We supply and service spraying aircraft for growers whose terraces and wet fields no tractor can reach, far from any charging point. We want a six-rotor petrol-electric spraying drone, 50 a year, which our fitters set up for each grower.

1. It carries 50 kg of spray in a 50 L tank and applies 5 L/min through twelve nozzles.
2. Empty mass is 65 kg.
3. The onboard generator gives 18 kW at 75 V. There is room for at least 14 L of petrol.
4. It takes the 18-cell, 6 Ah battery packs that we stock, 255 x 220 x 60.5 mm. A pack is changed in the field without tools.
5. One person packs it for the road without tools. Packed, it stands on its own gear within 1.3 m square and 1.6 m high, to fit our trailers.
6. The spray tank is filled by hand from beside the aircraft, through an opening at least 110 mm wide and no more than 1 m above the ground. With the aircraft tilted 10 degrees, no more than 0.5 L may stay in the tank.
7. It survives a touchdown at 1.3 m/s with full tanks.
8. It works in rain, dust and its own spray.
9. Someone outside the rotors can stop all six, even when the control link is lost.
10. The fuses of the 12 V equipment can be changed at the field edge without opening the main body.
11. This is a premium product. Reliability in the season comes before piece price, but fitters must be able to replace single damaged parts.

The maker is a small machining and sheet-metal shop. It can't make carbon laminate, and this volume doesn't pay for injection moulds.

# The design

**What has to leave the ground**

The brief's 65 kg empty and 50 kg of spray, with 12 kg of petrol in a 16 L tank, add up to 127 kg. The shop can't make carbon laminate, so the frame is aluminium. My sum of the pieces is about 69 kg before cables, so I size the structure for 135 kg. Each rotor then lifts 135 / 6 = 22.5 kgf, or 221 N, in hover.

A 40 x 12.3 in propeller gives 21 kgf at 2900 rpm and 9 N m, and 35 kgf (343 N) at 3700 rpm and 15 N m. Peak thrust is the load case for the arms.

**Engine on top, spray between the legs**

With the tank on top of the body, its floor would lie above 975 mm and its mouth well over the 1 m limit. So the engine stands above the body, on four rubber dampers and posts that rise from the deck through the lid, and the tank lies low on two rails between the legs. The fuel tank stands beside it, opposite the filler. The filler projects between two rotors, and its lip is at most about 830 mm high.

In a ring of six, neighbouring rotors stand as far apart as each stands from the centre. At 1110 mm, the 1016 mm propellers keep 94 mm between tips.

**Arms that fold down**

Spread, the aircraft spans 2 x (1110 + 508) = 3236 mm, so the arms must fold. If they folded up, lift would open the hinges, and the latches would carry the full moment. The tips would also stand about 1.7 m high. Folded down, lift presses the hinge faces shut.

The pivot lies 39 mm under the tube's axis. At peak thrust the moment on the longest outer arm is 343 x 0.687 = 236 N m. With contact at the top of the faces, 68.5 mm above the pivot, the pin carries 3.4 kN. In double shear, an 8 mm pin sees 34 N/mm². The sprung latch pin only holds up the resting arm.

Folding down also sets the height of the aircraft. The arm's axis is 895 mm up, which leaves 90 mm under the folded tips.

**Tubes and their roots**

The inner tubes are 6061, 50 x 1.5 mm. In hover the moment at the outer saddle is 221 x 0.928 = 205 N m, which gives 76 N/mm². A 40 mm tube of the same wall would see 122 N/mm² and bend twice as far. Peak thrust brings the 50 mm tube to 118 N/mm². The outer tubes have a 1.2 mm wall.

Two milled saddles, 72 mm apart, hold each root. Two tabbed 7075 webs tie them to a 3 mm floor and deck, so that plates and webs work as a box. The hinge halves are milled from 7075.

**Rotors without gears**

The bought outrunners are rated for 11 N m and peak at 17 N m. Hover at 135 kg needs 9 x 22.5 / 21 = 9.6 N m, so no reducer is needed. At 100 rpm/V, 75 V gives 7500 rpm unloaded, about twice the 3700 rpm of peak thrust. Two 6002 bearings carry each shaft.

The bought carbon blades fold about shoulder screws. At 3700 rpm each blade pulls about 0.15 x 0.22 x 387² = 4.9 kN, with its centre of mass taken at 0.22 m. The 8 mm shoulder therefore stands in the hub below and in a reamed plate above, and the thread carries no shear.

**18 kW, and where it runs out**

A bought 340 cc opposed twin of 20 kW drives the generator. Hover at 126 kg takes 6 x 9 N m x 304 rad/s = 16.4 kW at the shafts, or about 18 kW from the bus at 90% efficiency. Above that mass, the battery makes up the rest.

At 135 kg the rotors take 20.2 kW and the 12 V equipment 0.2 kW, a shortfall of about 2.4 kW. Spraying at 5 L/min sheds the extra 9 kg in under two minutes, and the pack holds 18 x 3.7 x 6 = 400 Wh. A long flight to the field with full tanks would drain it. If the engine then stopped, nothing would be left to land on. The flight controller must therefore land the aircraft when the pack is down to 60%. That leaves 160 Wh. Shedding the 9 kg takes 1.4 kW on average for 1.8 minutes, or 42 Wh. The other 118 Wh are for the flight out, which is nearly three minutes at 2.4 kW. Without the last 20%, which I don't count on, another 160 Wh carry the full 20.4 kW for 28 s. Coming down from 30 m at 2 m/s takes 15 s, so the controller must also keep the aircraft within 30 m of the ground.

The bus carries 18,000 / 75 = 240 A. Two copper rings on brass pillars share it out through a 100 A fuse for each arm. A contactor feeds the plus ring. Either a switch on the lid or a stop receiver with its own radio link opens it.

**Keeping spray out and getting hands in**

The body is a vacuum-formed ABS skirt and lid, with foam in the seam and round the arms. The 12 V board rides on a drawer that comes out through the skirt after two screws. The two fuses ahead of the converters would be out of reach in the contactor unit, so they sit in sealed, touch-proof holders in the skirt, above the filler. These are two more openings to keep dry. Fuses of 20 A and 5 A in the unit guard the leads, and only a damaged lead should blow them. The holders carry 75 V, so the engine is stopped and the battery taken out before either is opened. The battery slides along a channel in the top of the spray tank into a tray under the floor, where two hook-and-loop straps hold it.

**Tanks, spray and coolant**

At 50 a year, rotational moulding suits both HDPE tanks, because its moulds are simple. The spray tank's floor falls to a sump in the middle, over two shelves on the rails. Its ends lie 40 mm above the shelves. At 30 mm, about 0.7 L would stay when the aircraft tips 10 degrees forward or back. At 40 mm, the water held back by a shelf is 7 mm deep at the shelf's outer edge and 1 mm at the tank's end. That makes (40 x 7 / 2 + 195 x (7 + 1) / 2) x 364 mm³, or 0.33 L, and costs 0.7 L of volume. Tipped toward the filler, the tank keeps about 0.20 L beside the sump and 0.16 L under the filler, together 0.36 L. There are two diaphragm pumps. Each gives 2.5 L/min and feeds three rotors, with a pair of nozzles under every one. The nozzle forks and rod sockets are printed in nylon.

Two bought radiators hang under two of the rear arms, in the rotors' air.

**Leads and hoses across the hinges**

The speed controllers' supply leads run inside the tubes and through a 42 mm bore in each hinge. They pass 24 mm above the pivot, so folding draws 24 x π/2 = 38 mm of lead. Waves in the outer tube hold 50 mm. Spray tubes and coolant hoses run outside.

**Made by cutting, not by tooling**

Plates are laser cut, trays are also bent, tubes are sawn and drilled in jigs, and fittings are milled. That leaves most damaged parts replaceable on their own. The legs are 7075 tube, 30 x 2 mm, bolted into milled sockets and tees, with foam on the skids.

Assembly starts with rails, tanks and legs. Floor, skirt, inner tubes, deck and lid follow, then the power unit, arms, spray bars and propellers. The battery goes in last.

**Check against the brief**

1. Spray: up to the battery channel, the tank holds 29.5 L between its upright ends, 7.9 L below them, 10.6 L above and 10.8 L toward the filler, together about 59 L. The pumps are rated for 5 L/min, and there are twelve nozzles. The frame carries 50 kg, but steady hover with full tanks on the generator alone is missed. Flight with battery help is to be tested. Will the buyer accept that help, or must the generator give 20.4 kW?
2. Empty mass: missed, at about 69.2 kg plus cables. This is the price of aluminium. Bought carbon tubes of the same size, faced with glass so that the aluminium fittings don't corrode, must replace the aluminium ones if their pinned and bolted joints pass a load test. They save only about 2.6 kg, so will the buyer accept the other 1.6 kg plus cables?
3. Power and fuel: 18 kW at 75 V isn't shown. It takes 18 / 20 = 90% of the engine's power, so the losses of generator and rectifier must be worked out, and a larger engine fitted if they pass 10%. Fuel is met: the tank holds 16 L.
4. Battery: met. The pack fits between pads 220 mm apart, 3.5 mm under the floor's screw heads, and comes out without tools.
5. Packed size: met, at 1179 mm along the skids, less than 1200 mm across and 1369 mm high to the exhausts. Latches and straps need no tools. Whether one person can hold an arm and free its latch is still to be tried.
6. Filling: met. The opening is 126 mm wide at about 830 mm, and by the sums above no more than about 0.4 L stays at 10 degrees.
7. Touchdown at 1.3 m/s: to be tested. The gear must take 135 x 1.3² / 2 = 114 J, and the legs' bending at the rail clamps must be worked out first.
8. Rain, dust and spray: to be tested.
9. Stop: to be tested. The separate radio link opens the contactor. Its hand transmitter, with a latching red button, has yet to join the receiver in the parts list, and its range is still to be measured.
10. 12 V fuses: met, through the drawer for every branch on the 12 V board, and in the skirt for the two fuses ahead of the converters.
11. Cost: not costed. The frame's parts can be replaced singly, but the tanks' necks are welded on. Will the buyer take tank and neck as one spare? Reliability isn't shown: the fatigue life of arms, hinges and hubs must be worked out.

Some weak spots stay open. In heat or at height, the tank must be filled less. How much less has to be worked out and put to the buyer. A folding arm has no damper and no latch when down, so it is lowered by hand. It needs a damper unless the buyer agrees to that. "Hold arm first" is to be laser-marked in the anodising beside each latch, but isn't in the model yet. Each arm has a strap of its own, wound on its outer tube in flight. On the road it ties the arm to the nearest leg, with a turn round the leg so that it doesn't slip. On the two radiator arms it runs below the radiator, round the speed controller as well. The 100 A arm fuses lie under the lid and the deck, and the engine must come off to reach them. I have to ask the buyer whether they may stay there or must move within reach.

**Carbon tubes and the first free flight**

The carbon tubes are not in the model that follows. Their load test and the buyer's answer hold up its release. The aircraft flies free only after a tethered hover at 135 kg, on the pack alone from 60%, has lasted 28 s.

design.py (build123d, millimetres) builds the pieces and their assembly, and ends with product, the parts list, where each made piece names the folder of its shop programs. Its other words: bodies: what moves as one, the first standing still; joins: how the copies of a body hold; joints: a tree, each at 0 in the pose drawn; stops: copies that meet at the end of a range; loops: pins that close a linkage; cables: drawn only; order: each copy with the way it comes from, and how far; show: about six seconds of the product at work; carries: the load of its use; yearly: how many are made in a year; spec: the ratings, loads, sizes and flows of such a product; drives: what moves each axis; tools: tool points with their payload; balances: it walks, flies, swims or balances. Part 1 of 5:

FILE: design.py
"""Six-rotor petrol-electric spraying drone: folding arms, opposed twin with generator, 50 L tank, twelve nozzles."""

import functools
import math

from build123d import *


# Threads: clearance hole (ISO 273), pitch, socket head across and key (ISO 4762), lock nut across flats and high (ISO 10511)
CLEAR = {3: 3.4, 4: 4.5, 5: 5.5, 6: 6.6, 8: 9}
PITCH = {3: 0.5, 4: 0.7, 5: 0.8, 6: 1, 8: 1.25}
HEAD = {3: (5.5, 2.5), 4: (7, 3), 5: (8.5, 4), 6: (10, 5), 8: (13, 6)}
NUT = {3: (5.5, 4), 4: (7, 5), 5: (8, 6.2), 6: (10, 7)}
LEAD_IN = 0.5
SLIT = 1.5

# Layout
ROTOR_R = 1110
ARM_Z = 895
ARM_ANGLES = (0, 60, 120, 180, 240, 300)
FOLD_R = (423, 465, 465, 423, 465, 465)
ROTOR_ANGLES = (101, -29, 35, 87, -21, 26)
ROTOR_SENSE = (-1, 1, -1, 1, -1, 1)  # 1 is anticlockwise from above
RADIATOR_ARMS, RTK_ARMS, GNSS_ARM = (2, 4), (1, 5), 5

# Arm tubes
TUBE_D, INNER_WALL, OUTER_WALL, TUBE_SEAT = 50, 1.5, 1.2, 50.1
INNER_TUBE_L = 315
DOWEL_D, DOWEL_L = 5, 10  # through the inner saddle cap into the tube: it sets the arm's roll and length
TIP_OVER = 62  # tube and mount end this far past the rotor axis
LEAD_HOLE_D, LEAD_HOLE_X, ESC_Z = 22, -150, 28  # under the controller
ARM_PLUG_D, ARM_PLUG_L, ARM_PLUG_IN, MOTOR_PLUG_L, PHASE_D, PHASE_PITCH, BULLET_D, BULLET_L = 17.6, 14, 8, 8, 6, 6.2, 5, 8
SPRAY_TUBE_D, TIE_W, TIE_T, TIE_TURN, TIE_HINGE_X, TIE_TIP_X = 8, 4.8, 1.3, 50, -90, -128
HOSE_TURNS = (90, 215)  # on the near radiator arm the tie takes both coolant hoses too
BLADE_STRAP_X, BLADE_STRAP_W, BLADE_STRAP_T = -232, 20, 3  # wound on the tube in flight; on the road it binds the folded blades to it
ARM_STRAP_X, ARM_STRAP_W, ARM_STRAP_T = -256, 48, 3  # wound side by side on the tube in flight; on the road it ties the folded arm to a leg

# Fold hinge, about the middle of its faces
HINGE_L, SLEEVE_D, TUBE_STOP, CABLE_BORE = 70, 56, 15, 42
FLANGE_T, FLANGE_W, FLANGE_TOP, FLANGE_CORNER = 13, 58, 35.5, 4
PIVOT_Z, KNUCKLE_R, KNUCKLE_W, KNUCKLE_PLAY, TOE_L = -39, 10, 29.6, 0.4, 19
NOTCH_Z, NOTCH_R = -25, 4.5
LIP_X, LIP_Z, LIP_TOP = -26, 36, 48
LATCH_X, LATCH_D, LATCH_HOLE, LATCH_DEPTH, LATCH_STROKE, LATCH_THREAD = -17, 8, 8.5, 6.5, 6.5, 12
CATCH_X, CATCH_W, RAMP_H, RAMP_ANGLE = -25, 18, 6, 30  # the ramp lifts the pin as the arm comes up
RAMP_L = RAMP_H / math.tan(math.radians(RAMP_ANGLE))
HINGE_KEEL_W, HINGE_BLEND = 18, 6.5
HINGE_SCREW_X, HINGE_SCREW_Z, HINGE_SLIT_X, HINGE_SAW_Z = (40, 61), -34.5, 18, -48.5
CROSS_PIN_X, CROSS_PIN_D, CROSS_PIN_L, CROSS_PIN_WALL, CROSS_PIN_SLOT = 42, 5, 55, 1, 0.6  # ISO 8752
SAW_D = 63  # the slitting saw leaves its round in a blind slit
PIN_D, PIN_PLAY, PIN_FLOAT, PIN_HEAD_D, PIN_HEAD_T, PIN_TAIL = 8, 0.04, 0.3, 12, 2.5, 3.5
CLIP_GROOVE_D, CLIP_T, CLIP_SLOT = 6, 0.7, 0.8  # DIN 6799 6
BUSH_D, BUSH_L = 10, 12
FOLD_ANGLE = 90  # there the moving half's toe meets the fixed half's keel

# Motor mount, about the rotor axis on the tube's axis
MOUNT_D, MOUNT_FLATS, MOUNT_IN, MOUNT_BLEND = 57, 56, -34, 8.5
PAD_Z, PAD_T, PAD_D, PAD_TAIL, PAD_W, PAD_BLEND = 33, 5, 100, -66, 36, 8.5
LAND_D, LAND_H = 12, 3  # the motor stands on four lands, and draws its cooling air in between them
MOTOR_Z = PAD_Z + LAND_H
MOUNT_PIN_X, SIGHT_X, SIGHT_D = 40, (-29.5, 13), 2.5
MOUNT_KEEL_W, MOUNT_KEEL_Z = 26, -42
MOUNT_SCREW_X, MOUNT_SCREW_Z = (-14, 26), -35.5
WINDOW_X, WINDOW_Z, WINDOW_W, WINDOW_H = (-20, 2, 24), -1, 10, 30
MOTOR_HOLES = [(x, y) for x in (-19, 19) for y in (-37, 37)]
EAR_Y, EAR_T, ESC_EAR_X, ESC_CLAMP_X = 13.5, 3, -59.5, -195
SOCKET_HOLES, SOCKET_TAP = [(x, y) for x in (-27, 11) for y in (-7, 7)], 8

# Motor 100 x 57 and hub
MOTOR_D, MOTOR_H, MOTOR_SHAFT, MOTOR_TEETH, MOTOR_MAGNETS = 100, 57, 15, 24, 28
MOTOR_BEARING, MOTOR_BEARING_Z = (15, 32, 9), (5, 35)  # 6002
BELL_VENTS, BELL_VENT_W, BELL_VENT_Z = 12, 20, (43, 46)  # the air leaves under the bell's closed top
HUB_D, HUB_T, HUB_END_R, HUB_BLEND, HUB_BOLT_R, HUB_PILOT = 48, 13, 14, 12, 15, 12
BLADE_X, ROOT_R, ROOT_T, ROOT_L, ROOT_BORE, ROOT_BUSH_D, ROOT_ROUND = 40, 14, 8.7, 16, 8.2, 12, 2
STOP_GAP, STOP_W, HUB_PLATE_T = 0.3, 40, 5
SHOULDER_D, SHOULDER_L, SHOULDER_PLAY, SHOULDER_SEAT = 8, 20, 0.03, 4  # the blade screw's shoulder stands in H7 bores of hub and plate, so that its thread carries no shear
WASHER_D, WASHER_T, DISC_T, DISC_FREE, DISC_FITTED = 16, 0.8, 0.4, 0.9, 0.65  # disc spring DIN 2093 C 16
HUB_H = HUB_T + 2 * WASHER_T + ROOT_T + DISC_FITTED
# A 40 x 12.3 in propeller: 21 kgf in hover at 2900 rpm and 9 N m, 35 kgf at 3700 rpm and 15 N m
PROP_D, PROP_PITCH, BLADE_EDGE, BLADE_FOLD, BLADE_STOW = 1016, 312, 0.8, 90, 87
CAMBER = 0.06  # of the chord
# radius, leading edge, trailing edge, thickness, share of the pitch angle and camber, share of the root's square section
BLADE_ROWS = [(52, 13.6, -13.6, 8.4, 0, 1), (60, 13.6, -14.5, 8.4, 0, 1), (77, 17, -27, 8.4, 0, 0.5), (104, 22, -47, 8.4, 0.55, 0), (136, 26, -60, 8.2, 1, 0), (195, 28, -54, 7.6, 1, 0),
              (298, 25, -42, 6.2, 1, 0), (410, 18, -30, 4.5, 1, 0), (480, 10, -24, 3.2, 1, 0), (PROP_D / 2, 0, -21, 2, 1, 0)]
BLADE_SECTIONS = 30

# Ring clamps and what they carry
RING_D, RING_T, RING_PAD_W, RING_LUG_W, RING_LUG_Z, RING_SCREW_Z, RING_BLEND = 58, 10, 36, 14, -39, -35, 3.5
RADIATOR_CLAMP_R, RADIATOR_IN, RADIATOR_OUT = (578, 795, 900), 548, 1000
RADIATOR_W, RADIATOR_T, RADIATOR_TOP, RADIATOR_TUBES, RADIATOR_BOSS_Y = 150, 20, -41, 20, 68
RADIATOR_TAPER, RADIATOR_SCREWS = (40, 13), 5  # folded, the tapered end stays 25 from the leg
RADIATOR_PORT_Y, BARB_L, BARB_D, HOSE_D, HOSE_CLIP_W = 45, 18, 13, 16, 9
HANGER_T, HANGER_W = 3, 14
RTK_R, RTK_D, RTK_H, GNSS_R, GNSS_D, MAST_D, MAST_L = 545, 27, 56, 345, 78, 8, 119
FOOT_T, FOOT_H, FOOT_D = 6, 22, 16

# Spray bar, about the rod's axis on the arm's axis
ROD_X, ROD_D, ROD_WALL, ROD_TOP, ROD_END, ROD_SEAT = -8, 20, 1, -47, -214, 20.3
SOCKET_D, SOCKET_ROOT_D, SOCKET_T, SOCKET_END, SOCKET_SCREW_Z, SOCKET_LUG, SOCKET_LUG_W = 27, 32, 10, -92, -84, 17.5, 14
FORK_TOP, FORK_APEX, FORK_ARM, FORK_BOLT_Z, FORK_SEAT, TEE_EAR = -184, -216, 14, -196, 15.5, 3
NOZZLE_Y, BOSS_D, BOSS_TOP, BOSS_H, NOZZLE_THREAD = 92, 22, -240, 18, 12
NOZZLE_L, NOZZLE_CAP_H = 70, 26

# Centre body: an outline is (half width, distance of the diagonal faces, half length)
PLATE_T, FLOOR_Z, DECK_Z = 3, 840, 927
FLOOR_PLAN, DECK_PLAN, PLATE_CORNER = (188, 263, 251), (182, 254, 238), 10
SEAM_Z, SKIRT_Z, LID_Z, PANEL_Z, SHELL_WALL, SHELL_CORNER, SEAM_W, SEAM_BLEND = 925, 840.5, 972, 975, 2, 9, 10, 1.5
SEAM_PLAN, SKIRT_PLAN, LID_PLAN, PANEL = (195, 270, 258), (190.5, 265.5, 253.5), (189, 258, 208), (170, 184, 36)
ARM_HOLE_D, VENT_Y, VENT_Z, PANEL_HOLE = 52, 70, 880, 6.5
SEAL_T, SEAL_GAP = 1.5, 1  # closed-cell nitrile foam in the seam, behind the drawer's front and under the rectifier
LID_FOOT = SEAM_Z + SEAL_GAP
COLLAR_D, COLLAR_BORE, COLLAR_TOP, COLLAR_T = 68, 49, 29.5, 6  # foam round each arm, inside the skirt
SEAM_SCREWS = [(sx * x, sy * y) for x, y in ((200.5, 60), (200.5, 180), (70, 263.5)) for sx in (-1, 1) for sy in (-1, 1)]
SADDLE_R, SADDLE_SPAN = (140, 196, 196) * 2, 72  # the middle of each pair of saddles
SADDLE_T, SADDLE_W, SADDLE_BOLT_Y, SADDLE_GAP, SADDLE_TAP, SADDLE_WINDOW = 12, 74, 31, 1, 13, (46, 14, -38)
WEB_T, WEB_SCREW_Z, WEB_HOLE_D, WEB_TAP, WEB_WINDOW = 2, -26.5, 5.2, 9.5, (32, 44)  # two webs take each arm's bending into floor and deck
TAB_X, TAB_L, TAB_PLAY = 20, 16, 0.3
POST_D, POST_SPIGOT = 24, 18  # the spigot passes the lid, so that nothing is screwed down on plastic
DECK_WINDOWS = [(28, 64, 60, 72), (28, -64, 60, 72), (0, 0, 34, 34), (0, 195, 80, 60), (0, -160, 56, 80), (-135, 72, 56, 40), (-135, -72, 56, 40)]
FLOOR_PORTS, PORT_D, PORT_BORE = [(0, -178), (0, 154)], 30, 24  # they open downward
GLAND_X, GLAND_D, GLAND_FLATS, GLAND_H, GLAND_LEADS = 98, 20, 25, 27, [(0, 3.5, 4), (0, -4, 3), (-4.5, -1, 3)]  # x, y, diameter
WHIP_SPOTS, SWITCH_SPOT = [(152, 160), (152, -160)], (-150, -120)
FUSE_HOLDER_X, FUSE_HOLDER_UP, FUSE_HOLDER_L = (16, 50), 40, 48  # in the skirt above the filler, for the fuses ahead of the two converters

# Power distribution and electronics
CARRIER_D, CARRIER_T, CARRIER_SCREW_R, CARRIER_SCREW_ANGLES = 188, 12, 48, (30, 150, 210, 330)
BUS_T, BUS_W, PLUS_R, FUSE_R, MINUS_R, TONGUE_W = 3, 16, 28, 58, 84, 20
PLUS_H, MINUS_H, PILLAR_STUD = 20, 10, 8  # the rings stand on brass pillars, so that every joint is clamped in metal alone
STUD_ANGLE, STUD_D, STUD_L, STUD_BOSS_D, RETURN_ANGLE = 30, 8, 20, 22, 252
LUG_T, LUG_REACH, LUG_H, FUSE_T = 3, 11, 17, 0.8
MAIN_LUG_T, MAIN_LUG_D, MAIN_LUG_BORE, MAIN_LUG_L, MAIN_LUG_REACH, MAIN_LUG_H = 2.4, 10.6, 8.2, 31, 20, 22
SPRING_WASHER = {5: (9.2, 1.2), 8: (14.8, 2)}  # captive: across and thick
CONTACTOR, CONTACTOR_Y, CONTACTOR_EAR, TERMINAL_Y, TERMINAL_HALF = (72, 44, 64), -134, 42, -103, 8
FEED_SPOTS, FEED_D, FEED_DROP, FEED_RISE, FEED_REACH = [(170, -121), (170, 121)], 16, 15, 17, 24
BOARD_L, BOARD_W, BOARD_T, BOARD_Y, BOARD_HOLES, BOARD_HOLE_D, STANDOFF_H = 104, 62, 1.6, 214, [(x, y) for x in (-47, 47) for y in (-26, 26)], 3.2, 8
BOARD_PLUGS = {"supply": (-33, 23), "pump 1": (-14, 24), "pump 2": (5, 24), "coolant": (24, 24), "fuel": (45, 9), "engine": (45, -8),
               "stop": (30, -23), "radar": (5, -23), "meter": (-9, -23), "control": (-29, -23)}
DRAWER_T, DRAWER_BEND, DRAWER_W, DRAWER_BACK, DRAWER_FRONT_W, DRAWER_H, DRAWER_RELIEF = 1.5, 1.5, 108, 181, 146, 52, 4  # the board and its fuses come out through the skirt
DRAWER_LIP, DRAWER_TRAVEL, DRAWER_SLOT_W, DRAWER_TAIL_W, DRAWER_TAIL = 12, 76, 5.5, 16, 6
GUIDE_SPOTS, GUIDE_D, GUIDE_H = [(-28, 245), (28, 245)], 5, 2  # two shoulder screws guide the drawer, hold it down and stop it
HATCH_W, HATCH_Z, HATCH_SCREW_X, HATCH_SCREW_H, HATCH_HOLE, STANDOFF_D = 112, 890, 64, 24, 5, 4.2
RIVET_NUT_HOLE, RIVET_NUT_BODY, RIVET_NUT_NECK, RIVET_NUT_HEAD, RIVET_NUT_HT, RIVET_NUT_L, RIVET_NUT_TL = 6, 5.9, 4.7, 9, SEAL_GAP, 11, 4.5  # M4, flat head
CONVERTER_AT, CONVERTER_EAR = (-156, 90), 42
RADIO_X, SUPPLY_X, STOP_RADIO_X, ECU_X, ECU_EAR = 148, -142, -76, 142, 38
GEL_W, GEL_T, GEL_SPOTS = 15, 6, [(x, y) for x in (-29, 29) for y in (-18, 18)]
BATTERY, BATTERY_Z, STRAP_T, STRAP_W, STRAP_Y = (255, 220, 60.5), 769, 1.5, 25, 70
PLUG_Y, PLUG_Z, PLUG_L, CUSHION_T = (-92, 42), 30, 40, 2
TRAY_T, TRAY_BEND, TRAY_EDGE, TRAY_HOLE, TRAY_WINDOW = 1.5, 1.5, 131, 6, (200, 90)
BATTERY_ROUND, TRAY_TAB_W, TRAY_TAB_H = 5, 110, 25  # the pack stops on a padded tab
FUNNEL_X, FUNNEL_FLARE, FUNNEL_EDGE, FUNNEL_FOOT_T, FUNNEL_SCREW_Y = (131, 151), 5.5, 1, 5, 125  # it leads the pack from the tank's channel up into the tray

# Landing gear
SKID_Y, SKID_L, SKID_Z, LEG_X, SPLAY = 494, 900, 22, 170, 21
LEG_D, SKID_WALL, LEG_SEAT, FOAM_D, SKID_FOAM_L, LEG_FOAM_L, LEG_FOAM_AT = 30, 1.5, 30.2, 44, 252, 145, 132
LEG_WALL = 2
FITTING_D, FITTING_FLATS = 37, 34
TEE_L, TEE_SHOULDER, TEE_TOP, TEE_FLOOR, TEE_BOLT = 42, 19, 62, 17, 44
LEG_SOCKET_L, LEG_SOCKET_FLOOR, LEG_SOCKET_BOLT, LEG_PAD_L, LEG_PAD_Z, LEG_TAP = 72, 24, 54, 42, -5, 10.5
LEG_SCREWS = [(x, y) for x in (-9, 9) for y in (-32, 6)]
LEG_SPAN = (FLOOR_Z - SKID_Z) / math.cos(math.radians(SPLAY))
LEG_TOP_Y = SKID_Y - (FLOOR_Z - SKID_Z) * math.tan(math.radians(SPLAY))
RAIL_D, RAIL_WALL, RAIL_X, RAIL_FROM, RAIL_TO, RAIL_SEAT = 25, 2, 120, -322, 412, 25.2
RAIL_SLEEVE_D, RAIL_SLEEVE_WALL = 8, 0.8  # keeps the tank screws from crushing the rail
END_PLUG_HEAD, END_PLUG_DEEP, END_PLUG_SKIN, END_PLUG_RIBS = 4, 13, 1.6, 4
CROSS_LEG_W, CROSS_LEG_L, CROSS_RAIL_W, CROSS_RAIL_L, CROSS_ROUND = 38, 40, 32, 30, 4

# Tanks
TANK_Z, TANK_WALL, TANK_ROUND, TANK_BLEND, TANK_BOSS_D, TANK_BOSS_H = 580, 3.2, 12, 6, 24, 12
SHELF_Z, SHELF_W, GUTTER_Z, SUMP_Z, SUMP_HALF = 550, 40, 538, 522, 35  # the floor falls from all sides, over two shelves on the rails, to a sump in the middle
RAIL_Z = SHELF_Z - TANK_BOSS_H - RAIL_D / 2
TANK_SECTION = [(side * y, z) for side in (1, -1) for y, z in [(SUMP_HALF, SUMP_Z), (185, GUTTER_Z), (185, 730), (156, 812), (124, 812), (118, 764)][::side]]  # a channel for the battery
TANK_SIDE = [(side * x, z) for side in (1, -1)
             for x, z in [(SUMP_HALF, SUMP_Z), (RAIL_X - SHELF_W / 2, SHELF_Z), (RAIL_X + SHELF_W / 2, SHELF_Z), (335, SHELF_Z + 40), (335, 715), (305, 790), (185, 822)][::side]]
NECK_TILT, NECK_AT, NECK_D, NECK_H, NECK_PITCH, NECK_WALL, NECK_SPIGOT = 14, (0, -490, 790), 150, 26, 4, 12, 3
TANK_BOLT_Y, FUEL_BOLT_Y, OUTLET_D = (-160, 160), (220, 395), 24
BEARER_W, BEARER_EYE_D = 16, 36  # carries the spray tank's floor between its bosses
CAP_D, CAP_H, CAP_WALL, CAP_RIBS, CAP_BOSS_D, CAP_BOSS_H = 170, 31, 4, 16, 80, 8
CAP_EDGE, CAP_RIM, CAP_RIB_R, CAP_RIB_BLEND, VENT_D, VENT_SLOT_W, VENT_SLOT_DEPTH = 6, 4, 2.8, 3.2, 4, 5, 1.5
GASKET_T, GASKET_SQUEEZE, NECK_LAND, NECK_BEVEL = 6, 0.6, 1.5, 3  # a narrow lip bites into soft rubber, so that a hand can shut the cap
FUEL_WALL, FUEL_TOP = 2.5, 795  # the fuel tank stands behind the spray tank
FUEL_PLAN = [(-147, 195), (147, 195), (147, 341), (90, 478), (-90, 478), (-147, 341)]
FUEL_SIDE = [(193, SHELF_Z), (446, SHELF_Z), (476, SHELF_Z + 30), (476, FUEL_TOP), (193, FUEL_TOP)]  # y, z
FUEL_NECK_Y, FUEL_NECK_D, FUEL_NECK_H, FUEL_PITCH, FUEL_CAP_D, FUEL_CAP_H, FUEL_CAP_BOSS_D, FUEL_CAP_RIBS = 380, 80, 24, 3, 98, 27, 44, 12
FUEL_PUMP_AT, FUEL_PUMP_D, FUEL_PORT_Z, FUEL_PORT_X = (0, 296), 24, 12, 36
FUEL_HOSE_D, FUEL_BARB_D, FUEL_CLIP_W, INJECTOR_BARB = 10, 6.5, 7, (58, 26, 34)  # injection hose 5.5 x 10
FUEL_TRAY_T, FUEL_TRAY_BEND, FUEL_LIP_Y, FUEL_LIP_H, FUEL_STRAP_X = 3, 3, (208, 258), 40, 64  # the tank lies on a padded tray under two straps
FUEL_TRAY_PLAN = [(133, 195), (133, 282), (101, 282), (101, 320), (133, 320), (133, 412), (100, 446)]  # notched for the rail clamps
FUEL_TRAY_WINDOWS = [(0, 258, 76, 76), (0, 372, 76, 96)]
PUMP_PLATE, PUMP_WINDOWS = (266, 344), [(0, -15, 60, 150), (-76, 114, 64, 86), (76, 114, 64, 86), (-80, -62, 72, 164), (80, -62, 72, 164)]
PUMP_X, PUMP_Y, PUMP_EAR, METER_Y, RADAR_Y, UNIT_EAR, MANIFOLD_Y = 72, 46, 32, -122, 100, 28, 236
PUMP_PORT, MANIFOLD_PORT, MAIN_TUBE_D, PUSH_IN, PUSH_WALL = 14, 15, 12, 10, 2  # every spray port is a push-in socket

# Power unit, about the middle of the crankshaft
ENGINE_X, ENGINE_Z = 25, 1088
BORE, THROW, CONROD_L, BANK_X = 66, 25, 85, 9  # 342 cc
CASE_FRONT, CASE_REAR, CASE_HALF, CASE_BOLT, SPIGOT_D, SPIGOT_L = 68, -60, 50, 31, 50, 13
MAIN_BEARING, MAIN_BEARING_X = (20, 47, 14), 30  # 6204
JACKET_D, JACKET_END, HEAD_END = 104, 132, 152
EXHAUST_Y, EXHAUST_Z, EXHAUST_D, EXHAUST_WALL, EXHAUST_L, EXHAUST_BOLT, EXHAUST_FLANGE_T, EXHAUST_GASKET_T = 82, 68, 35, 1, 207, 28, 5, 1
EXHAUST_COLLAR_D, EXHAUST_COLLAR_WALL, EXHAUST_COLLAR_L = 40, 2, 12
GENERATOR_D, GENERATOR_IN, GENERATOR_OUT, GENERATOR_TEETH, GENERATOR_SPOKES = 180, -116, -170, 24, 12
TAPER, TAPER_L, TAPER_END, TAPER_DRAW, ROTOR_THREAD = 0.1, 20, 4, 0.5, 12  # the rotor nut draws the generator's steel hub onto the crank's 1:10 taper
KEY_W, KEY_L, KEY_TOP = 5, 16, 11.5  # Woodruff key DIN 6888 5 x 6.5
INTAKE_TILT, THROTTLE_AT, THROTTLE_OPEN = 30, (108, 0, 166), 75
DAMPER_D, DAMPER_H, DAMPER_Y, DAMPER_OUT = 40, 30, 96, 24
BRACKET_T, BRACKET_TOP, BRACKET_FOOT_T, BRACKET_FOOT_L, BRACKET_FOOT_W, BRACKET_ROUND = 10, 52, 8, 42, 40, 5.5
BRACKET_WINDOW = [(44, 18), (44, -38), (96, -64)]
BRACKET_DROP = ENGINE_Z - PANEL_Z - DAMPER_H
RECTIFIER_X, RECTIFIER_HOLES, RECTIFIER_PORT_X, RECTIFIER_PORT_Z = 28, [(x, y) for x in (-42, 42) for y in (-40, 40)], (-28, 28), 16
RECTIFIER_W, RECTIFIER_H, RECTIFIER_EAR_T, RECTIFIER_POLES, POLE_HOLE, RECTIFIER_POST_HOLE = 100, 39, 7, [(-16, -38), (16, 38)], 14, 9  # plus and minus leave its underside
COOLANT_PUMP_X, COOLANT_PUMP_PORT, COOLANT_OUTLET = -156, (16, 12), (12, 26)  # under the floor
BLEED_D, BLEED_BARB_D, BLEED_L, BLEED_Y, BLEED_PORTS = 6, 4, 10, 124, [(0, 118), (-75, 118)]  # from each jacket's top to the header tank: angle and height there
HEADER_AT, HEADER_Z, HEADER_D, HEADER_H, HEADER_EAR = (-117, 138), 1085, 44, 130, 19
STAND_T, STAND_W, STAND_FOOT, STAND_BOLT, STAND_BEND, STAND_HOLE_Z, STAND_H = 4, 50, 40, 28, 4, 150, 158


def bar(a, b, d):
    return Solid.make_cylinder(d / 2, (Vector(b) - Vector(a)).length, Plane(a, z_dir=Vector(b) - Vector(a)))


def rod(a, b, d):
    add(bar(a, b, d))


def hole(a, b, d):
    add(bar(a, b, d), mode=Mode.SUBTRACT)


def holes(spots, z0, z1, d):
    add([bar((x, y, z0), (x, y, z1), d) for x, y in spots], mode=Mode.SUBTRACT)


def tapped(mouths, way, d, depth):
    """Blind threads, and the core holes that run on under them."""
    for across, deep in ((d, depth), (round(d - PITCH[d], 1), depth + 1.5 * PITCH[d] + 0.3)):
        add([bar(mouth, Vector(mouth) + Vector(way) * deep, across) for mouth in mouths], mode=Mode.SUBTRACT)


def lead_in(mouth, way, d):
    add(Solid.make_cone(d / 2 + LEAD_IN, d / 2 - 0.5, LEAD_IN + 0.5, Plane(mouth, z_dir=way)), mode=Mode.SUBTRACT)


def block(xs, ys, zs, r=0, mode=Mode.ADD):
    """A block between two x, two y and two z, its upright edges rounded to r."""
    solid = Solid.make_box(*(abs(b - a) for a, b in (xs, ys, zs)), Plane((min(xs), min(ys), min(zs))))
    add(solid.fillet(r, solid.edges().filter_by(Axis.Z)) if r else solid, mode=mode)


def outline(points, r=0, inset=0):
    with BuildSketch(mode=Mode.PRIVATE) as sketch:
        twice_area = sum(a[0] * b[1] - a[1] * b[0] for a, b in zip(points, points[1:] + points[:1]))
        Polygon(*(points if twice_area > 0 else points[::-1]), align=None)
        if inset:
            offset(amount=-inset, kind=Kind.INTERSECTION)
        if r:
            fillet(sketch.vertices(), r)
    return sketch.sketch


def prism(sketch, axis, start, end, mode=Mode.ADD):
    """A sketch in (y, z), (x, z) or (x, y), drawn out along "x", "y" or "z"."""
    plane = {"x": Plane.YZ.offset(start), "y": Plane.XZ.offset(-start), "z": Plane.XY.offset(start)}[axis]
    extrude(plane * sketch, amount=end - start, dir=[float(axis == a) for a in "xyz"], mode=mode)


def turned(profile, plane=Plane.XY, mode=Mode.ADD):
    """A profile of (radius, height), turned about the plane's normal."""
    add(Solid.revolve((plane.location * (Plane.XZ * outline(profile))).face(), 360, Axis(plane.origin, plane.z_dir)), mode=mode)


def polar(r, angle):
    return r * math.cos(math.radians(angle)), r * math.sin(math.radians(angle))


def corners(sketch, d, spot):
    """The corners of a sketch that lie on the circle d and answer to spot."""
    return [v for v in sketch.vertices() if abs(math.hypot(v.X, v.Y) - d / 2) < 0.01 and spot(v)]


def tube(d, wall, length):
    turned([(d / 2 - wall, 0), (d / 2, 0), (d / 2, length), (d / 2 - wall, length)])


def eight_sides(plan, r=0):
    half_w, diagonal, half_l = plan
    c, s = polar(1, ARM_ANGLES[1])
    quarter = [(half_w, (diagonal - c * half_w) / s), ((diagonal - s * half_l) / c, half_l)]
    half = quarter + [(-x, y) for x, y in quarter[::-1]]
    return outline(half + [(-x, -y) for x, y in half], r)


# Shells
def shell_form(seam_plan, far_plan, height, inset, past=0):
    """An eight-sided dish from the seam to a floor or roof at that height, with round edges, inset square to its faces."""
    leans, way = [(b - a) / height for a, b in zip(seam_plan, far_plan)], math.copysign(1, height)
    with BuildPart(mode=Mode.PRIVATE) as form:
        loft([Plane.XY.offset(z) * eight_sides([a + k * z - SHELL_CORNER * math.hypot(1, k) for a, k in zip(seam_plan, leans)])
              for z in (-way * 2 * SHELL_CORNER, height - way * SHELL_CORNER)], ruled=True)
        offset(amount=SHELL_CORNER - inset, kind=Kind.ARC)
        split(bisect_by=Plane.XY.offset(-way * past), keep=Keep.TOP if way > 0 else Keep.BOTTOM)
    return form.part


def flanged(form, way):
    """A dish on its seam flange; way is 1 if it stands on it, -1 if it hangs from it."""
    with BuildPart(mode=Mode.PRIVATE) as dish:
        add(form)
        prism(eight_sides([v + SEAM_W for v in SEAM_PLAN], SHELL_CORNER + SEAM_W), "z", *sorted((0, way * SHELL_WALL)))
        ledge = dish.faces().filter_by(Plane.XY).filter_by_position(Axis.Z, way * SHELL_WALL - 0.01, way * SHELL_WALL + 0.01)[0]
        fillet(ledge.inner_wires()[0].edges(), SEAM_BLEND)
    return dish.part


def skirt_form(inset, past=0):
    return shell_form(SEAM_PLAN, SKIRT_PLAN, SKIRT_Z - SEAM_Z - SHELL_CORNER - 1, inset, past)


SKIRT_LEAN = math.degrees(math.atan2(SEAM_PLAN[2] - SKIRT_PLAN[2], SEAM_Z - SKIRT_Z + SHELL_CORNER + 1))
DRAWER_Z = FLOOR_Z + PLATE_T
HATCH = Pos(0, SEAM_PLAN[2] - (SEAM_Z - DRAWER_Z - DRAWER_T) * math.tan(math.radians(SKIRT_LEAN)), DRAWER_Z + DRAWER_T) * Rot(-90 - SKIRT_LEAN, 0, 0)  # z runs out of the wall, y down it
HATCH_SCREWS = [HATCH * Pos(x, -HATCH_SCREW_H) for x in (-HATCH_SCREW_X, HATCH_SCREW_X)]


def on_skirt(angle, y, z, depth=0):
    """So deep in the skirt's wall that faces an arm; z runs out of the wall, x down it."""
    reach = SEAM_PLAN[angle % 180 > 0] - (SEAM_Z - z) * math.tan(math.radians(SKIRT_LEAN)) - depth / math.cos(math.radians(SKIRT_LEAN))
    return Rot(0, 0, angle) * Pos(reach, y, z) * Rot(0, 90 + SKIRT_LEAN, 0)


SKIRT_VENTS = [on_skirt(0, y, VENT_Z) for y in (-VENT_Y, VENT_Y)]
FUSE_SPOTS = [Rot(0, 0, 180) * HATCH * Pos(-x, -FUSE_HOLDER_UP) for x in FUSE_HOLDER_X]  # in the wall opposite the drawer


def make_skirt():
    with BuildPart() as skirt:
        add(flanged(skirt_form(0, -1), -1))
        add(skirt_form(SHELL_WALL, 1), mode=Mode.SUBTRACT)
        split(bisect_by=Plane.XY.offset(SKIRT_Z - SEAM_Z))
        add([bar((*polar(150, a), ARM_Z - SEAM_Z), (*polar(300, a), ARM_Z - SEAM_Z), ARM_HOLE_D) for a in ARM_ANGLES], mode=Mode.SUBTRACT)
        holes(SEAM_SCREWS, -SHELL_WALL - 0.5, 1, CLEAR[3])
        block((-HATCH_W / 2, HATCH_W / 2), (DRAWER_BACK, SEAM_PLAN[2]), (SKIRT_Z - SEAM_Z, HATCH_Z - SEAM_Z), mode=Mode.SUBTRACT)
        for spots, d in ((HATCH_SCREWS, RIVET_NUT_HOLE), (SKIRT_VENTS, PANEL_HOLE), (FUSE_SPOTS, GLAND_D + 0.5)):
            add([Pos(0, 0, -SEAM_Z) * spot * bar((0, 0, -SHELL_WALL - 1), (0, 0, 1), d) for spot in spots], mode=Mode.SUBTRACT)
    return skirt.part


def make_seam_seal():
    with BuildPart() as seal:
        prism(eight_sides([v + SEAM_W for v in SEAM_PLAN], SHELL_CORNER + SEAM_W), "z", 0, SEAL_T)
        prism(eight_sides([v - SHELL_WALL for v in SEAM_PLAN], SHELL_CORNER - SHELL_WALL), "z", 0, SEAL_T, Mode.SUBTRACT)
        holes(SEAM_SCREWS, 0, SEAL_T, CLEAR[3])
    return seal.part


def make_hatch_seal():
    """As the hatch lies: y runs down the wall."""
    with BuildPart() as seal:
        block((-DRAWER_FRONT_W / 2, DRAWER_FRONT_W / 2), (-DRAWER_H + DRAWER_BEND, -DRAWER_RELIEF), (0, SEAL_T), 2)
        block((-HATCH_W / 2, HATCH_W / 2), (DRAWER_Z + DRAWER_T - HATCH_Z, 0), (0, SEAL_T), 2, Mode.SUBTRACT)
        holes([(x, -HATCH_SCREW_H) for x in (-HATCH_SCREW_X, HATCH_SCREW_X)], 0, SEAL_T, RIVET_NUT_HEAD + 0.6)
    return seal.part


def make_arm_collar():
    with BuildPart() as collar:
        tube(COLLAR_D, (COLLAR_D - COLLAR_BORE) / 2, COLLAR_T)
        split(bisect_by=Plane.YZ.offset(-COLLAR_TOP))
    return collar.part


def make_vent():
    with BuildPart() as vent:
        turned([(0, -6), (3, -6), (3, 0), (5, 0), (5, 2), (3.5, 3.5), (0, 3.5)])
    return vent.part


def lid_form(inset, past=0):
    half_w, half_l, corner = PANEL
    top, rise = LID_Z - LID_FOOT - inset, PANEL_Z - LID_Z
    with BuildPart(mode=Mode.PRIVATE) as form:
        add(shell_form(SEAM_PLAN, LID_PLAN, LID_Z - LID_FOOT, inset, past))
        loft([Plane.XY.offset(top + z) * outline([(sx * (half_w + more), sy * (half_l + more)) for sx, sy in ((1, 1), (-1, 1), (-1, -1), (1, -1))], corner + more)
              for z, more in ((0, 2 * rise - inset / 4), (rise, -inset / 4))], ruled=True)
    return form.part


def damper_spots():
    return [(ENGINE_X + x, y) for x in (CASE_FRONT + DAMPER_OUT, CASE_REAR - DAMPER_OUT) for y in (-DAMPER_Y, DAMPER_Y)]


STAND_SPOT = (HEADER_AT[0], HEADER_AT[1] - HEADER_D / 2 + STAND_BOLT)


def post_spots():
    return damper_spots() + [STAND_SPOT]


def at_rectifier(spots):
    return [(RECTIFIER_X + x, y) for x, y in spots]


def lid_holes():
    """Diameter: places."""
    return {POST_SPIGOT + 1: post_spots(), CLEAR[4]: [(ECU_X, -ECU_EAR), (ECU_X, ECU_EAR)], PANEL_HOLE: WHIP_SPOTS + [SWITCH_SPOT], GLAND_D + 0.5: [(GLAND_X, 0)],
            RECTIFIER_POST_HOLE: at_rectifier(RECTIFIER_HOLES), POLE_HOLE: at_rectifier(RECTIFIER_POLES)}


def make_lid():
    top = PANEL_Z - LID_FOOT
    with BuildPart() as lid:
        add(flanged(lid_form(0, -1), 1))
        add(lid_form(SHELL_WALL, 1), mode=Mode.SUBTRACT)
        for d, spots in lid_holes().items():
            holes(spots, top - 6, top + 1, d)
        holes(SEAM_SCREWS, -1, SHELL_WALL + 0.5, CLEAR[3])
    return lid.part


# Tanks, about the middle of the aircraft at ground level
NECK = Pos(NECK_AT) * Rot(NECK_TILT, 0, 0)
NECK_TOP = lambda y: (y, NECK_AT[2] + (y - NECK_AT[1]) * math.tan(math.radians(NECK_TILT)))
SNOUT_SIDE = [(-140, TANK_Z - 10), (-292, TANK_Z + 2), (-392, 688), (-586, 738), NECK_TOP(-586), NECK_TOP(-388), (-140, NECK_TOP(-388)[1])]  # y, z
SNOUT_PLAN = [(-146, -100), (146, -100), (146, -312), (104, -535), (55, -600), (-55, -600), (-104, -535), (-146, -312)]


def lobe(along_x, other, axis, inset):
    """What a sketch along x and another along y or z have in common, with round edges."""
    def sharp(edge):
        first, second = (face.normal_at(edge @ 0.5) for face in common.faces() if edge in face.edges())
        return first.get_angle(second) > 1

    with BuildPart(mode=Mode.PRIVATE) as common:
        prism(along_x, "x", -1000, 1000)
        prism(other, axis, -1000, 1000, Mode.INTERSECT)
        fillet(common.edges().filter_by(sharp), TANK_ROUND - inset)
    return common.part


def rail_spots(ys):
    return [(x, y) for x in (-RAIL_X, RAIL_X) for y in ys]


def neck_seat(neck_d):
    return neck_d - 2 * NECK_WALL + 7


def spray_tank_form(inset):
    with BuildPart(mode=Mode.PRIVATE) as form:
        with BuildSketch(mode=Mode.PRIVATE) as section:
            add(outline(TANK_SECTION, inset=inset))
            fillet(section.vertices().group_by(Axis.Y)[-2], TANK_ROUND + inset)
        with BuildSketch(mode=Mode.PRIVATE) as side:
            add(outline(TANK_SIDE, inset=inset))
            fillet([v for v in side.vertices().group_by(Axis.Y)[1] if abs(v.X) < RAIL_X], TANK_ROUND + inset)
        add(lobe(section.sketch, side.sketch, "y", inset))
        add(lobe(outline(SNOUT_SIDE, inset=inset), outline(SNOUT_PLAN, inset=inset), "z", inset))
        fillet(form.edges(Select.NEW), TANK_BLEND + inset)
    return form.part


def make_spray_tank():
    with BuildPart() as tank:
        add(spray_tank_form(0))
        add(spray_tank_form(TANK_WALL), mode=Mode.SUBTRACT)
        add(NECK * bar((0, 0, -10), (0, 0, 1), neck_seat(NECK_D)), mode=Mode.SUBTRACT)
        hole((0, 0, SUMP_Z - 1), (0, 0, SUMP_Z + 10), OUTLET_D)
    return tank.part


def fuel_tank_form(inset):
    return lobe(outline(FUEL_SIDE, inset=inset), outline(FUEL_PLAN, inset=inset), "z", inset)


def make_fuel_tank():
    with BuildPart() as tank:
        add(fuel_tank_form(0))
        add(fuel_tank_form(FUEL_WALL), mode=Mode.SUBTRACT)
        holes([(0, FUEL_NECK_Y)], FUEL_TOP - 10, FUEL_TOP + 1, neck_seat(FUEL_NECK_D))
        holes([FUEL_PUMP_AT], FUEL_TOP - 10, FUEL_TOP + 1, FUEL_PUMP_D)
    return tank.part


def neck_profile(d, height):
    """A threaded ring on a spigot, from the face that is welded to the tank."""
    r, lip, bore, spigot = d / 2, (d - NECK_WALL) / 2, d / 2 - NECK_WALL, neck_seat(d) / 2 - 0.5
    return [(bore, -NECK_SPIGOT), (spigot, -NECK_SPIGOT), (spigot, 0), (r, 0), (r, height - NECK_BEVEL), (lip + NECK_LAND / 2, height), (lip - NECK_LAND / 2, height), (bore, height - NECK_BEVEL)]


def make_filler_neck():
    with BuildPart() as neck:
        turned(neck_profile(NECK_D, NECK_H))
    return neck.part


def make_fuel_neck():
    with BuildPart() as neck:
        turned(neck_profile(FUEL_NECK_D, FUEL_NECK_H))
    return neck.part


def cap_profiles(d, height, thread_d, boss_d):
    """Outside and inside, from the middle to the rim, about the underside of the roof."""
    boss, top, rim = boss_d / 2, CAP_WALL + CAP_BOSS_H, CAP_WALL - height
    return ([(0, top), (boss - 3, top), (boss - 1, top - 2), (boss, CAP_WALL), (d / 2 - CAP_EDGE, CAP_WALL), (d / 2, CAP_WALL - CAP_EDGE), (d / 2, rim)],
            [(0, CAP_BOSS_H), (boss - CAP_WALL - 1, CAP_BOSS_H), (boss - CAP_WALL - 1, 0), (thread_d / 2, 0), (thread_d / 2, rim)])


def screw_cap(d, height, thread_d, boss_d, ribs):
    """A ribbed cap with a vented boss in the middle."""
    outside, inside = cap_profiles(d, height, thread_d, boss_d)
    body_d = d - 2 * CAP_RIB_R - 0.4
    with BuildPart() as cap:
        turned(outside + inside[::-1])
        with BuildSketch(mode=Mode.PRIVATE) as ribbed:
            Circle(body_d / 2)
            with PolarLocations(body_d / 2, ribs):
                Circle(CAP_RIB_R)
            fillet(corners(ribbed, body_d, lambda v: True), CAP_RIB_BLEND)
        with BuildSketch(Plane.XY.offset(CAP_WALL - height + CAP_RIM)):
            Circle(d)
            add(ribbed.sketch, mode=Mode.SUBTRACT)
        extrude(amount=height, mode=Mode.SUBTRACT)
        with BuildSketch(Plane.XY.offset(CAP_WALL + CAP_BOSS_H)):
            SlotOverall(boss_d / 2, VENT_SLOT_W, rotation=90)
        extrude(amount=-VENT_SLOT_DEPTH, mode=Mode.SUBTRACT)
        hole((0, 0, 0), (0, 0, CAP_WALL + CAP_BOSS_H), VENT_D)
    return cap.part


def make_tank_cap():
    return screw_cap(CAP_D, CAP_H, NECK_D, CAP_BOSS_D, CAP_RIBS)


def make_fuel_cap():
    return screw_cap(FUEL_CAP_D, FUEL_CAP_H, FUEL_NECK_D, FUEL_CAP_BOSS_D, FUEL_CAP_RIBS)


def make_breather():
    """From the cap's inner face; its barb opens in the vent slot."""
    r, neck = VENT_D / 2, CAP_WALL - VENT_SLOT_DEPTH
    with BuildPart() as valve:
        turned([(0, -2), (2 * r, -2), (2 * r + 1, 0), (r, 0), (r, neck), (r + 0.4, neck), (r - 0.6, neck + 1.4), (0, neck + 1.4)])
    return valve.part


def gasket(neck_d):
    """40 Shore A; it stays in the cap, in the groove where the thread runs out."""
    with BuildPart() as ring:
        tube(neck_d - 1, NECK_WALL - 0.5, GASKET_T)
    return ring.part


def make_cap_gasket():
    return gasket(NECK_D)


def make_fuel_gasket():
    return gasket(FUEL_NECK_D)


# Arm tubes, along z from their inner ends; -x is the arm's top
def arm_tube(wall, length, pins, top_d, tops):
    """pins: places of the cross pins; tops: places of the holes in its top."""
    with BuildPart() as arm:
        tube(TUBE_D, wall, length)
        add([bar((0, -TUBE_D, z), (0, TUBE_D, z), CROSS_PIN_D + 0.2) for z in pins], mode=Mode.SUBTRACT)
        add([bar((-TUBE_D, 0, z), (0, 0, z), top_d) for z in tops], mode=Mode.SUBTRACT)
    return arm.part


def outer_tube_sizes(fold_r):
    """Length, the cross pins of hinge and motor mount, and the lead hole."""
    start = fold_r + TUBE_STOP
    return ROTOR_R + TIP_OVER - start, [CROSS_PIN_X - TUBE_STOP, ROTOR_R + MOUNT_PIN_X - start], LEAD_HOLE_D, [ROTOR_R + LEAD_HOLE_X - start]


def inner_tube_sizes():
    """Length, the hinge's cross pin, and a dowel hole for each of the two fold radii."""
    dowels = {r - SADDLE_SPAN / 2 - (fold_r - TUBE_STOP - INNER_TUBE_L) for r, fold_r in zip(SADDLE_R, FOLD_R)}
    return INNER_TUBE_L, [INNER_TUBE_L + TUBE_STOP - CROSS_PIN_X], DOWEL_D + 0.1, sorted(dowels)


def make_inner_tube():
    return arm_tube(INNER_WALL, *inner_tube_sizes())


def make_long_outer_tube():
    return arm_tube(OUTER_WALL, *outer_tube_sizes(min(FOLD_R)))


def make_short_outer_tube():
    return arm_tube(OUTER_WALL, *outer_tube_sizes(max(FOLD_R)))


def arm_tie(*held):
    """Round an arm along x, and the tubes that lie on it: diameter, and turn from below."""
    def loop(more):
        rounds = [(0, 0, TUBE_D)] + [(*polar((TUBE_D + d) / 2, turn - 90), d) for d, turn in held]
        with BuildSketch(mode=Mode.PRIVATE) as sketch:
            make_hull([Edge.make_circle(d / 2 + more, Plane((y, z, 0))) for y, z, d in rounds])
        return sketch.sketch

    with BuildPart() as tie:
        prism(loop(TIE_T), "x", -TIE_W / 2, TIE_W / 2)
        block((-4, 4), (-TUBE_D / 2 - 5.6, -TUBE_D / 2), (-4, 4), 1.5)
        prism(loop(0), "x", -TIE_W, TIE_W, Mode.SUBTRACT)
    return tie.part


def make_tube_tie():
    return arm_tie((SPRAY_TUBE_D, 0))


def make_hose_tie():
    return arm_tie((SPRAY_TUBE_D, 0), *((HOSE_D, turn - TIE_TURN) for turn in HOSE_TURNS))


def make_blade_strap():
    with BuildPart() as strap:
        tube(TUBE_D + 2 * BLADE_STRAP_T, BLADE_STRAP_T, BLADE_STRAP_W)
    return strap.part


def make_arm_strap():
    with BuildPart() as strap:
        tube(TUBE_D + 2 * ARM_STRAP_T, ARM_STRAP_T, ARM_STRAP_W)
    return strap.part


def keeled_ring(d, keel_w, keel_z, blend, pad=None):
    """A ring with a keel for its clamp screws, and a pad (width, underside, top) if there is one."""
    with BuildSketch(mode=Mode.PRIVATE) as ring:
        Circle(d / 2)
        Rectangle(keel_w, -keel_z, align=(Align.CENTER, Align.MAX))
        if pad:
            with Locations((0, pad[2])):
                Rectangle(pad[0], pad[2] - pad[1], align=(Align.CENTER, Align.MAX))
        fillet(corners(ring, d, lambda v: 1 < abs(v.X) and abs(v.Y) > 1), blend)
    return ring.sketch


def clamp_holes(xs, z, keel_w, d):
    """Clearance on the +y side of a slit, thread on the other."""
    add([bar((x, 0, z), (x, keel_w, z), CLEAR[d]) for x in xs], mode=Mode.SUBTRACT)
    add([bar((x, 0, z), (x, -keel_w, z), d) for x in xs], mode=Mode.SUBTRACT)


def knuckle(y0, y1, side):
    """A half round that stands out of the hinge's face, toward the other half."""
    with BuildSketch(mode=Mode.PRIVATE) as half:
        with Locations((0, PIVOT_Z)):
            Circle(KNUCKLE_R)
            Rectangle(KNUCKLE_R, 2 * KNUCKLE_R, align=(Align.MIN if side > 0 else Align.MAX, Align.CENTER), mode=Mode.SUBTRACT)
    prism(half.sketch, "y", y0, y1)


def hinge_sleeve(side):
    """The slit sleeve that takes a tube: side -1 toward the body, 1 toward the rotor."""
    prism(keeled_ring(SLEEVE_D, HINGE_KEEL_W, PIVOT_Z, HINGE_BLEND), "x", *sorted((side * FLANGE_T, side * HINGE_L)))
    hole((side * TUBE_STOP, 0, 0), (side * HINGE_L, 0, 0), TUBE_SEAT)
    hole((0, 0, 0), (side * HINGE_L, 0, 0), CABLE_BORE)
    lead_in((side * HINGE_L, 0, 0), (-side, 0, 0), TUBE_SEAT)
    lead_in((0, 0, 0), (side, 0, 0), CABLE_BORE)
    with BuildSketch(mode=Mode.PRIVATE) as slit:
        with Locations((side * (HINGE_SLIT_X + HINGE_L), HINGE_SAW_Z)):
            SlotOverall(2 * HINGE_L, SAW_D)
    prism(slit.sketch, "y", -SLIT / 2, SLIT / 2, Mode.SUBTRACT)
    clamp_holes([side * x for x in HINGE_SCREW_X], HINGE_SCREW_Z, HINGE_KEEL_W, 4)
    hole((side * CROSS_PIN_X, -SLEEVE_D, 0), (side * CROSS_PIN_X, SLEEVE_D, 0), CROSS_PIN_D)

def make_fixed_half():
    half_w, gap, low = FLANGE_W / 2, (KNUCKLE_W + KNUCKLE_PLAY) / 2, PIVOT_Z - KNUCKLE_R
    with BuildPart() as half:
        with BuildSketch(Plane.YZ) as flange:
            add(outline([(-half_w, low), (-gap, low), (-gap, NOTCH_Z), (gap, NOTCH_Z), (gap, low), (half_w, low), (half_w, FLANGE_TOP), (-half_w, FLANGE_TOP)]))
            fillet(flange.vertices().group_by(Axis.Y)[-1], FLANGE_CORNER)
            fillet(flange.vertices().group_by(Axis.Y)[1], NOTCH_R)
        extrude(amount=-FLANGE_T)
        for side in (-1, 1):
            knuckle(*sorted((side * gap, side * half_w)), -1)
        with BuildSketch(mode=Mode.PRIVATE) as catch:
            Circle(SLEEVE_D / 2)
            Rectangle(CATCH_W, FLANGE_TOP, align=(Align.CENTER, Align.MIN))
            fillet(corners(catch, SLEEVE_D, lambda v: 1 < abs(v.X) and v.Y > 1), HINGE_BLEND)
        prism(catch.sketch, "x", CATCH_X, -FLANGE_T)
        prism(outline([(0, FLANGE_TOP), (-RAMP_L, FLANGE_TOP), (0, FLANGE_TOP - RAMP_H)]), "y", -half_w, half_w, Mode.SUBTRACT)
        hinge_sleeve(-1)
        hole((0, -half_w, PIVOT_Z), (0, half_w, PIVOT_Z), PIN_D)
        hole((LATCH_X, 0, FLANGE_TOP), (LATCH_X, 0, FLANGE_TOP - LATCH_DEPTH), LATCH_HOLE)
        for side in (-1, 1):
            lead_in((0, side * half_w, PIVOT_Z), (0, -side, 0), PIN_D)
        lead_in((LATCH_X, 0, FLANGE_TOP), (0, 0, -1), LATCH_HOLE)
    return half.part


def make_moving_half():
    half_w, cheek, shelf, toe = FLANGE_W / 2, KNUCKLE_W / 2, NOTCH_Z, PIVOT_Z - TOE_L
    with BuildPart() as half:
        with BuildSketch(Plane.YZ) as flange:
            add(outline([(-half_w, shelf), (-cheek, shelf), (-cheek, toe), (cheek, toe), (cheek, shelf), (half_w, shelf), (half_w, LIP_TOP), (-half_w, LIP_TOP)]))
            fillet([v for v in flange.vertices() if abs(v.X) < half_w - 1 and v.Y > toe + 1], NOTCH_R)
            fillet(flange.vertices().group_by(Axis.Y)[-1], FLANGE_CORNER)
        extrude(amount=FLANGE_T)
        with BuildSketch(Plane.YZ) as lip:
            add(outline([(-half_w, LIP_Z), (half_w, LIP_Z), (half_w, LIP_TOP), (-half_w, LIP_TOP)]))
            fillet(lip.vertices().group_by(Axis.Y)[-1], FLANGE_CORNER)
        extrude(amount=LIP_X)
        knuckle(-cheek, cheek, 1)
        hinge_sleeve(1)
        hole((0, -half_w, PIVOT_Z), (0, half_w, PIVOT_Z), BUSH_D)
        hole((LATCH_X, 0, LIP_TOP), (LATCH_X, 0, LIP_Z), LATCH_THREAD)
        for side in (-1, 1):
            lead_in((0, side * cheek, PIVOT_Z), (0, -side, 0), BUSH_D)
    return half.part


def pivot_pin_profile():
    r, groove, end = (PIN_D - PIN_PLAY) / 2, -FLANGE_W - PIN_FLOAT, -FLANGE_W - PIN_TAIL
    return [(0, end), (r - LEAD_IN, end), (r, end + LEAD_IN), (r, groove - CLIP_SLOT), (CLIP_GROOVE_D / 2, groove - CLIP_SLOT), (CLIP_GROOVE_D / 2, groove), (r, groove), (r, 0),
            (PIN_HEAD_D / 2, 0), (PIN_HEAD_D / 2, PIN_HEAD_T - LEAD_IN), (PIN_HEAD_D / 2 - LEAD_IN, PIN_HEAD_T), (0, PIN_HEAD_T)]


def make_pivot_pin():
    with BuildPart() as pin:
        turned(pivot_pin_profile())
    return pin.part


def make_pivot_bush():
    with BuildPart() as bush:
        tube(BUSH_D, (BUSH_D - PIN_D) / 2, BUSH_L)
    return bush.part


def make_pivot_clip():
    with BuildPart() as clip:
        tube(12, (12 - CLIP_GROOVE_D) / 2, CLIP_T)
        prism(outline([(0, -2.4), (7, -3.6), (7, 3.6), (0, 2.4)]), "z", 0, CLIP_T, Mode.SUBTRACT)
    return clip.part


def make_cross_pin():
    """As its hole squeezes it; the slot faces -y."""
    r, bore, nose = CROSS_PIN_D / 2, CROSS_PIN_D / 2 - CROSS_PIN_WALL, (CROSS_PIN_D - CROSS_PIN_WALL) / 2
    with BuildPart() as pin:
        turned([(bore, 0), (nose, 0), (r, 1), (r, CROSS_PIN_L - 1), (nose, CROSS_PIN_L), (bore, CROSS_PIN_L)])
        block((-CROSS_PIN_SLOT / 2, CROSS_PIN_SLOT / 2), (0, -CROSS_PIN_D), (0, CROSS_PIN_L), mode=Mode.SUBTRACT)
    return pin.part


def make_latch_body():
    with BuildPart() as body:
        rod((0, 0, LIP_Z - LIP_TOP), (0, 0, 0), LATCH_THREAD)
        with BuildSketch():
            RegularPolygon(7, 6, major_radius=False)
        extrude(amount=3)
        hole((0, 0, -20), (0, 0, -2), LATCH_D + 0.06)
        hole((0, 0, -2), (0, 0, 3), 4.06)
    return body.part


def make_latch_pin():
    r, tip, neck = LATCH_D / 2, FLANGE_TOP - LIP_TOP - LATCH_STROKE + 1, -2 - LATCH_STROKE
    with BuildPart() as pin:
        turned([(0, tip), (r - 1, tip), (r, tip + 1), (r, neck), (2, neck), (2, 3), (4, 3), (4, 10), (5, 12), (5, 15), (4, 16), (0, 16)])
    return pin.part


def mount_section(pad_w):
    with BuildSketch(mode=Mode.PRIVATE) as section:
        add(keeled_ring(MOUNT_D, MOUNT_KEEL_W, MOUNT_KEEL_Z, MOUNT_BLEND, (pad_w, PAD_Z - PAD_T, PAD_Z)))
        with Locations(*[(side * (MOUNT_FLATS / 2 + 1), 0) for side in (-1, 1)]):
            Rectangle(2, WINDOW_H, mode=Mode.SUBTRACT)
    return section.sketch


def make_motor_mount():
    pad_low = PAD_Z - PAD_T
    with BuildPart() as mount:
        prism(mount_section(PAD_D), "x", MOUNT_IN, TIP_OVER)
        block((PAD_TAIL, MOUNT_IN), (-PAD_D / 2, PAD_D / 2), (pad_low, PAD_Z))
        with BuildSketch(mode=Mode.PRIVATE) as plan:
            Circle(PAD_D / 2)
            with Locations((PAD_TAIL, 0)):
                Rectangle(-PAD_TAIL, PAD_W, align=(Align.MIN, Align.CENTER))
            Rectangle(TIP_OVER, MOUNT_D + 0.2, align=(Align.MIN, Align.CENTER))
            fillet(corners(plan, PAD_D, lambda v: 1 < abs(v.Y) < PAD_D / 2 - 1), PAD_BLEND)
        prism(plan.sketch, "z", MOUNT_KEEL_Z - 1, PAD_Z + 1, Mode.INTERSECT)
        add([bar((x, y, PAD_Z), (x, y, MOTOR_Z), LAND_D) for x, y in MOTOR_HOLES])
        hole((MOUNT_PIN_X, -MOUNT_D, 0), (MOUNT_PIN_X, MOUNT_D, 0), CROSS_PIN_D)
        add([bar((x, -MOUNT_D, 0), (x, MOUNT_D, 0), SIGHT_D) for x in SIGHT_X], mode=Mode.SUBTRACT)
        hole((MOUNT_IN, 0, 0), (TIP_OVER, 0, 0), TUBE_SEAT)
        lead_in((MOUNT_IN, 0, 0), (1, 0, 0), TUBE_SEAT)
        with BuildSketch(Plane.XZ):
            with Locations(*[(x, WINDOW_Z) for x in WINDOW_X]):
                SlotOverall(WINDOW_H, WINDOW_W, rotation=90)
        extrude(amount=PAD_D, both=True, mode=Mode.SUBTRACT)
        block((MOUNT_IN, TIP_OVER), (-SLIT / 2, SLIT / 2), (MOUNT_KEEL_Z, 0), mode=Mode.SUBTRACT)
        clamp_holes(MOUNT_SCREW_X, MOUNT_SCREW_Z, MOUNT_KEEL_W, 5)
        holes(MOTOR_HOLES, pad_low - 0.01, MOTOR_Z, CLEAR[5])
        holes([(ESC_EAR_X, y) for y in (-EAR_Y, EAR_Y)], pad_low, PAD_Z, 4)
        tapped([(x, y, MOUNT_KEEL_Z) for x, y in SOCKET_HOLES], (0, 0, 1), 4, SOCKET_TAP)
    return mount.part


def make_ring_clamp():
    with BuildPart() as ring:
        prism(keeled_ring(RING_D, RING_LUG_W, RING_LUG_Z, RING_BLEND, (RING_PAD_W, 0, PAD_Z)), "x", -RING_T / 2, RING_T / 2)
        hole((-RING_T, 0, 0), (RING_T, 0, 0), TUBE_SEAT)
        for side in (-1, 1):
            lead_in((side * RING_T / 2, 0, 0), (-side, 0, 0), TUBE_SEAT)
        block((-RING_T, RING_T), (-SLIT / 2, SLIT / 2), (RING_LUG_Z, 0), mode=Mode.SUBTRACT)
        clamp_holes([0], RING_SCREW_Z, RING_LUG_W, 3)
        holes([(0, y) for y in (-EAR_Y, EAR_Y)], 0, PAD_Z, 4)
    return ring.part


# Outrunner, from the underside of its base
def make_motor_base():
    outer, (low, high), width = MOTOR_BEARING[1] / 2, MOTOR_BEARING_Z, MOTOR_BEARING[2]
    with BuildPart() as base:
        turned([(outer, 0), (48, 0), (48, 7), (46, 9), (24, 9), (22, 14), (19, 14), (19, high + width), (outer, high + width), (outer, high), (outer - 2, high), (outer - 2, low + width), (outer, low + width)])
        holes([polar(31, a) for a in (0, 30, -30, 90, -90, 150, -150, 180)], 0, 9, 9)  # cooling air
        holes(MOTOR_HOLES, 0, 9, 5)
    return base.part


def stator_core(bore, yoke, tips, teeth, tooth_w, z0, z1):
    """Laminations with outward teeth, between those radii."""
    with BuildSketch(mode=Mode.PRIVATE) as plate:
        Circle(yoke)
        with PolarLocations((yoke + tips - 2) / 2, teeth):
            Rectangle(tips - yoke + 1, tooth_w)
        Circle(bore, mode=Mode.SUBTRACT)
    prism(plate.sketch, "z", z0, z1)


def coils(core, yoke, tips, teeth, coil_w, z0, z1):
    """A coil round each tooth of a core, on their connecting rings."""
    with BuildSketch(mode=Mode.PRIVATE) as plan:
        Circle(yoke + 2)
        with PolarLocations((yoke + tips - 2) / 2, teeth):
            Rectangle(tips - yoke - 3, coil_w)
        Circle(yoke - 1, mode=Mode.SUBTRACT)
    prism(plan.sketch, "z", z0, z1)
    add(core, mode=Mode.SUBTRACT)


@functools.cache
def make_motor_stator():
    with BuildPart() as stator:
        stator_core(19, 29, 43.5, MOTOR_TEETH, 5, 15, 41)
    return stator.part


def make_motor_winding():
    core = make_motor_stator()
    with BuildPart() as winding:
        coils(core, 29, 43.5, MOTOR_TEETH, 7.4, 11, 45)
    return winding.part


def make_motor_bearing():
    return ball_bearing(*MOTOR_BEARING)
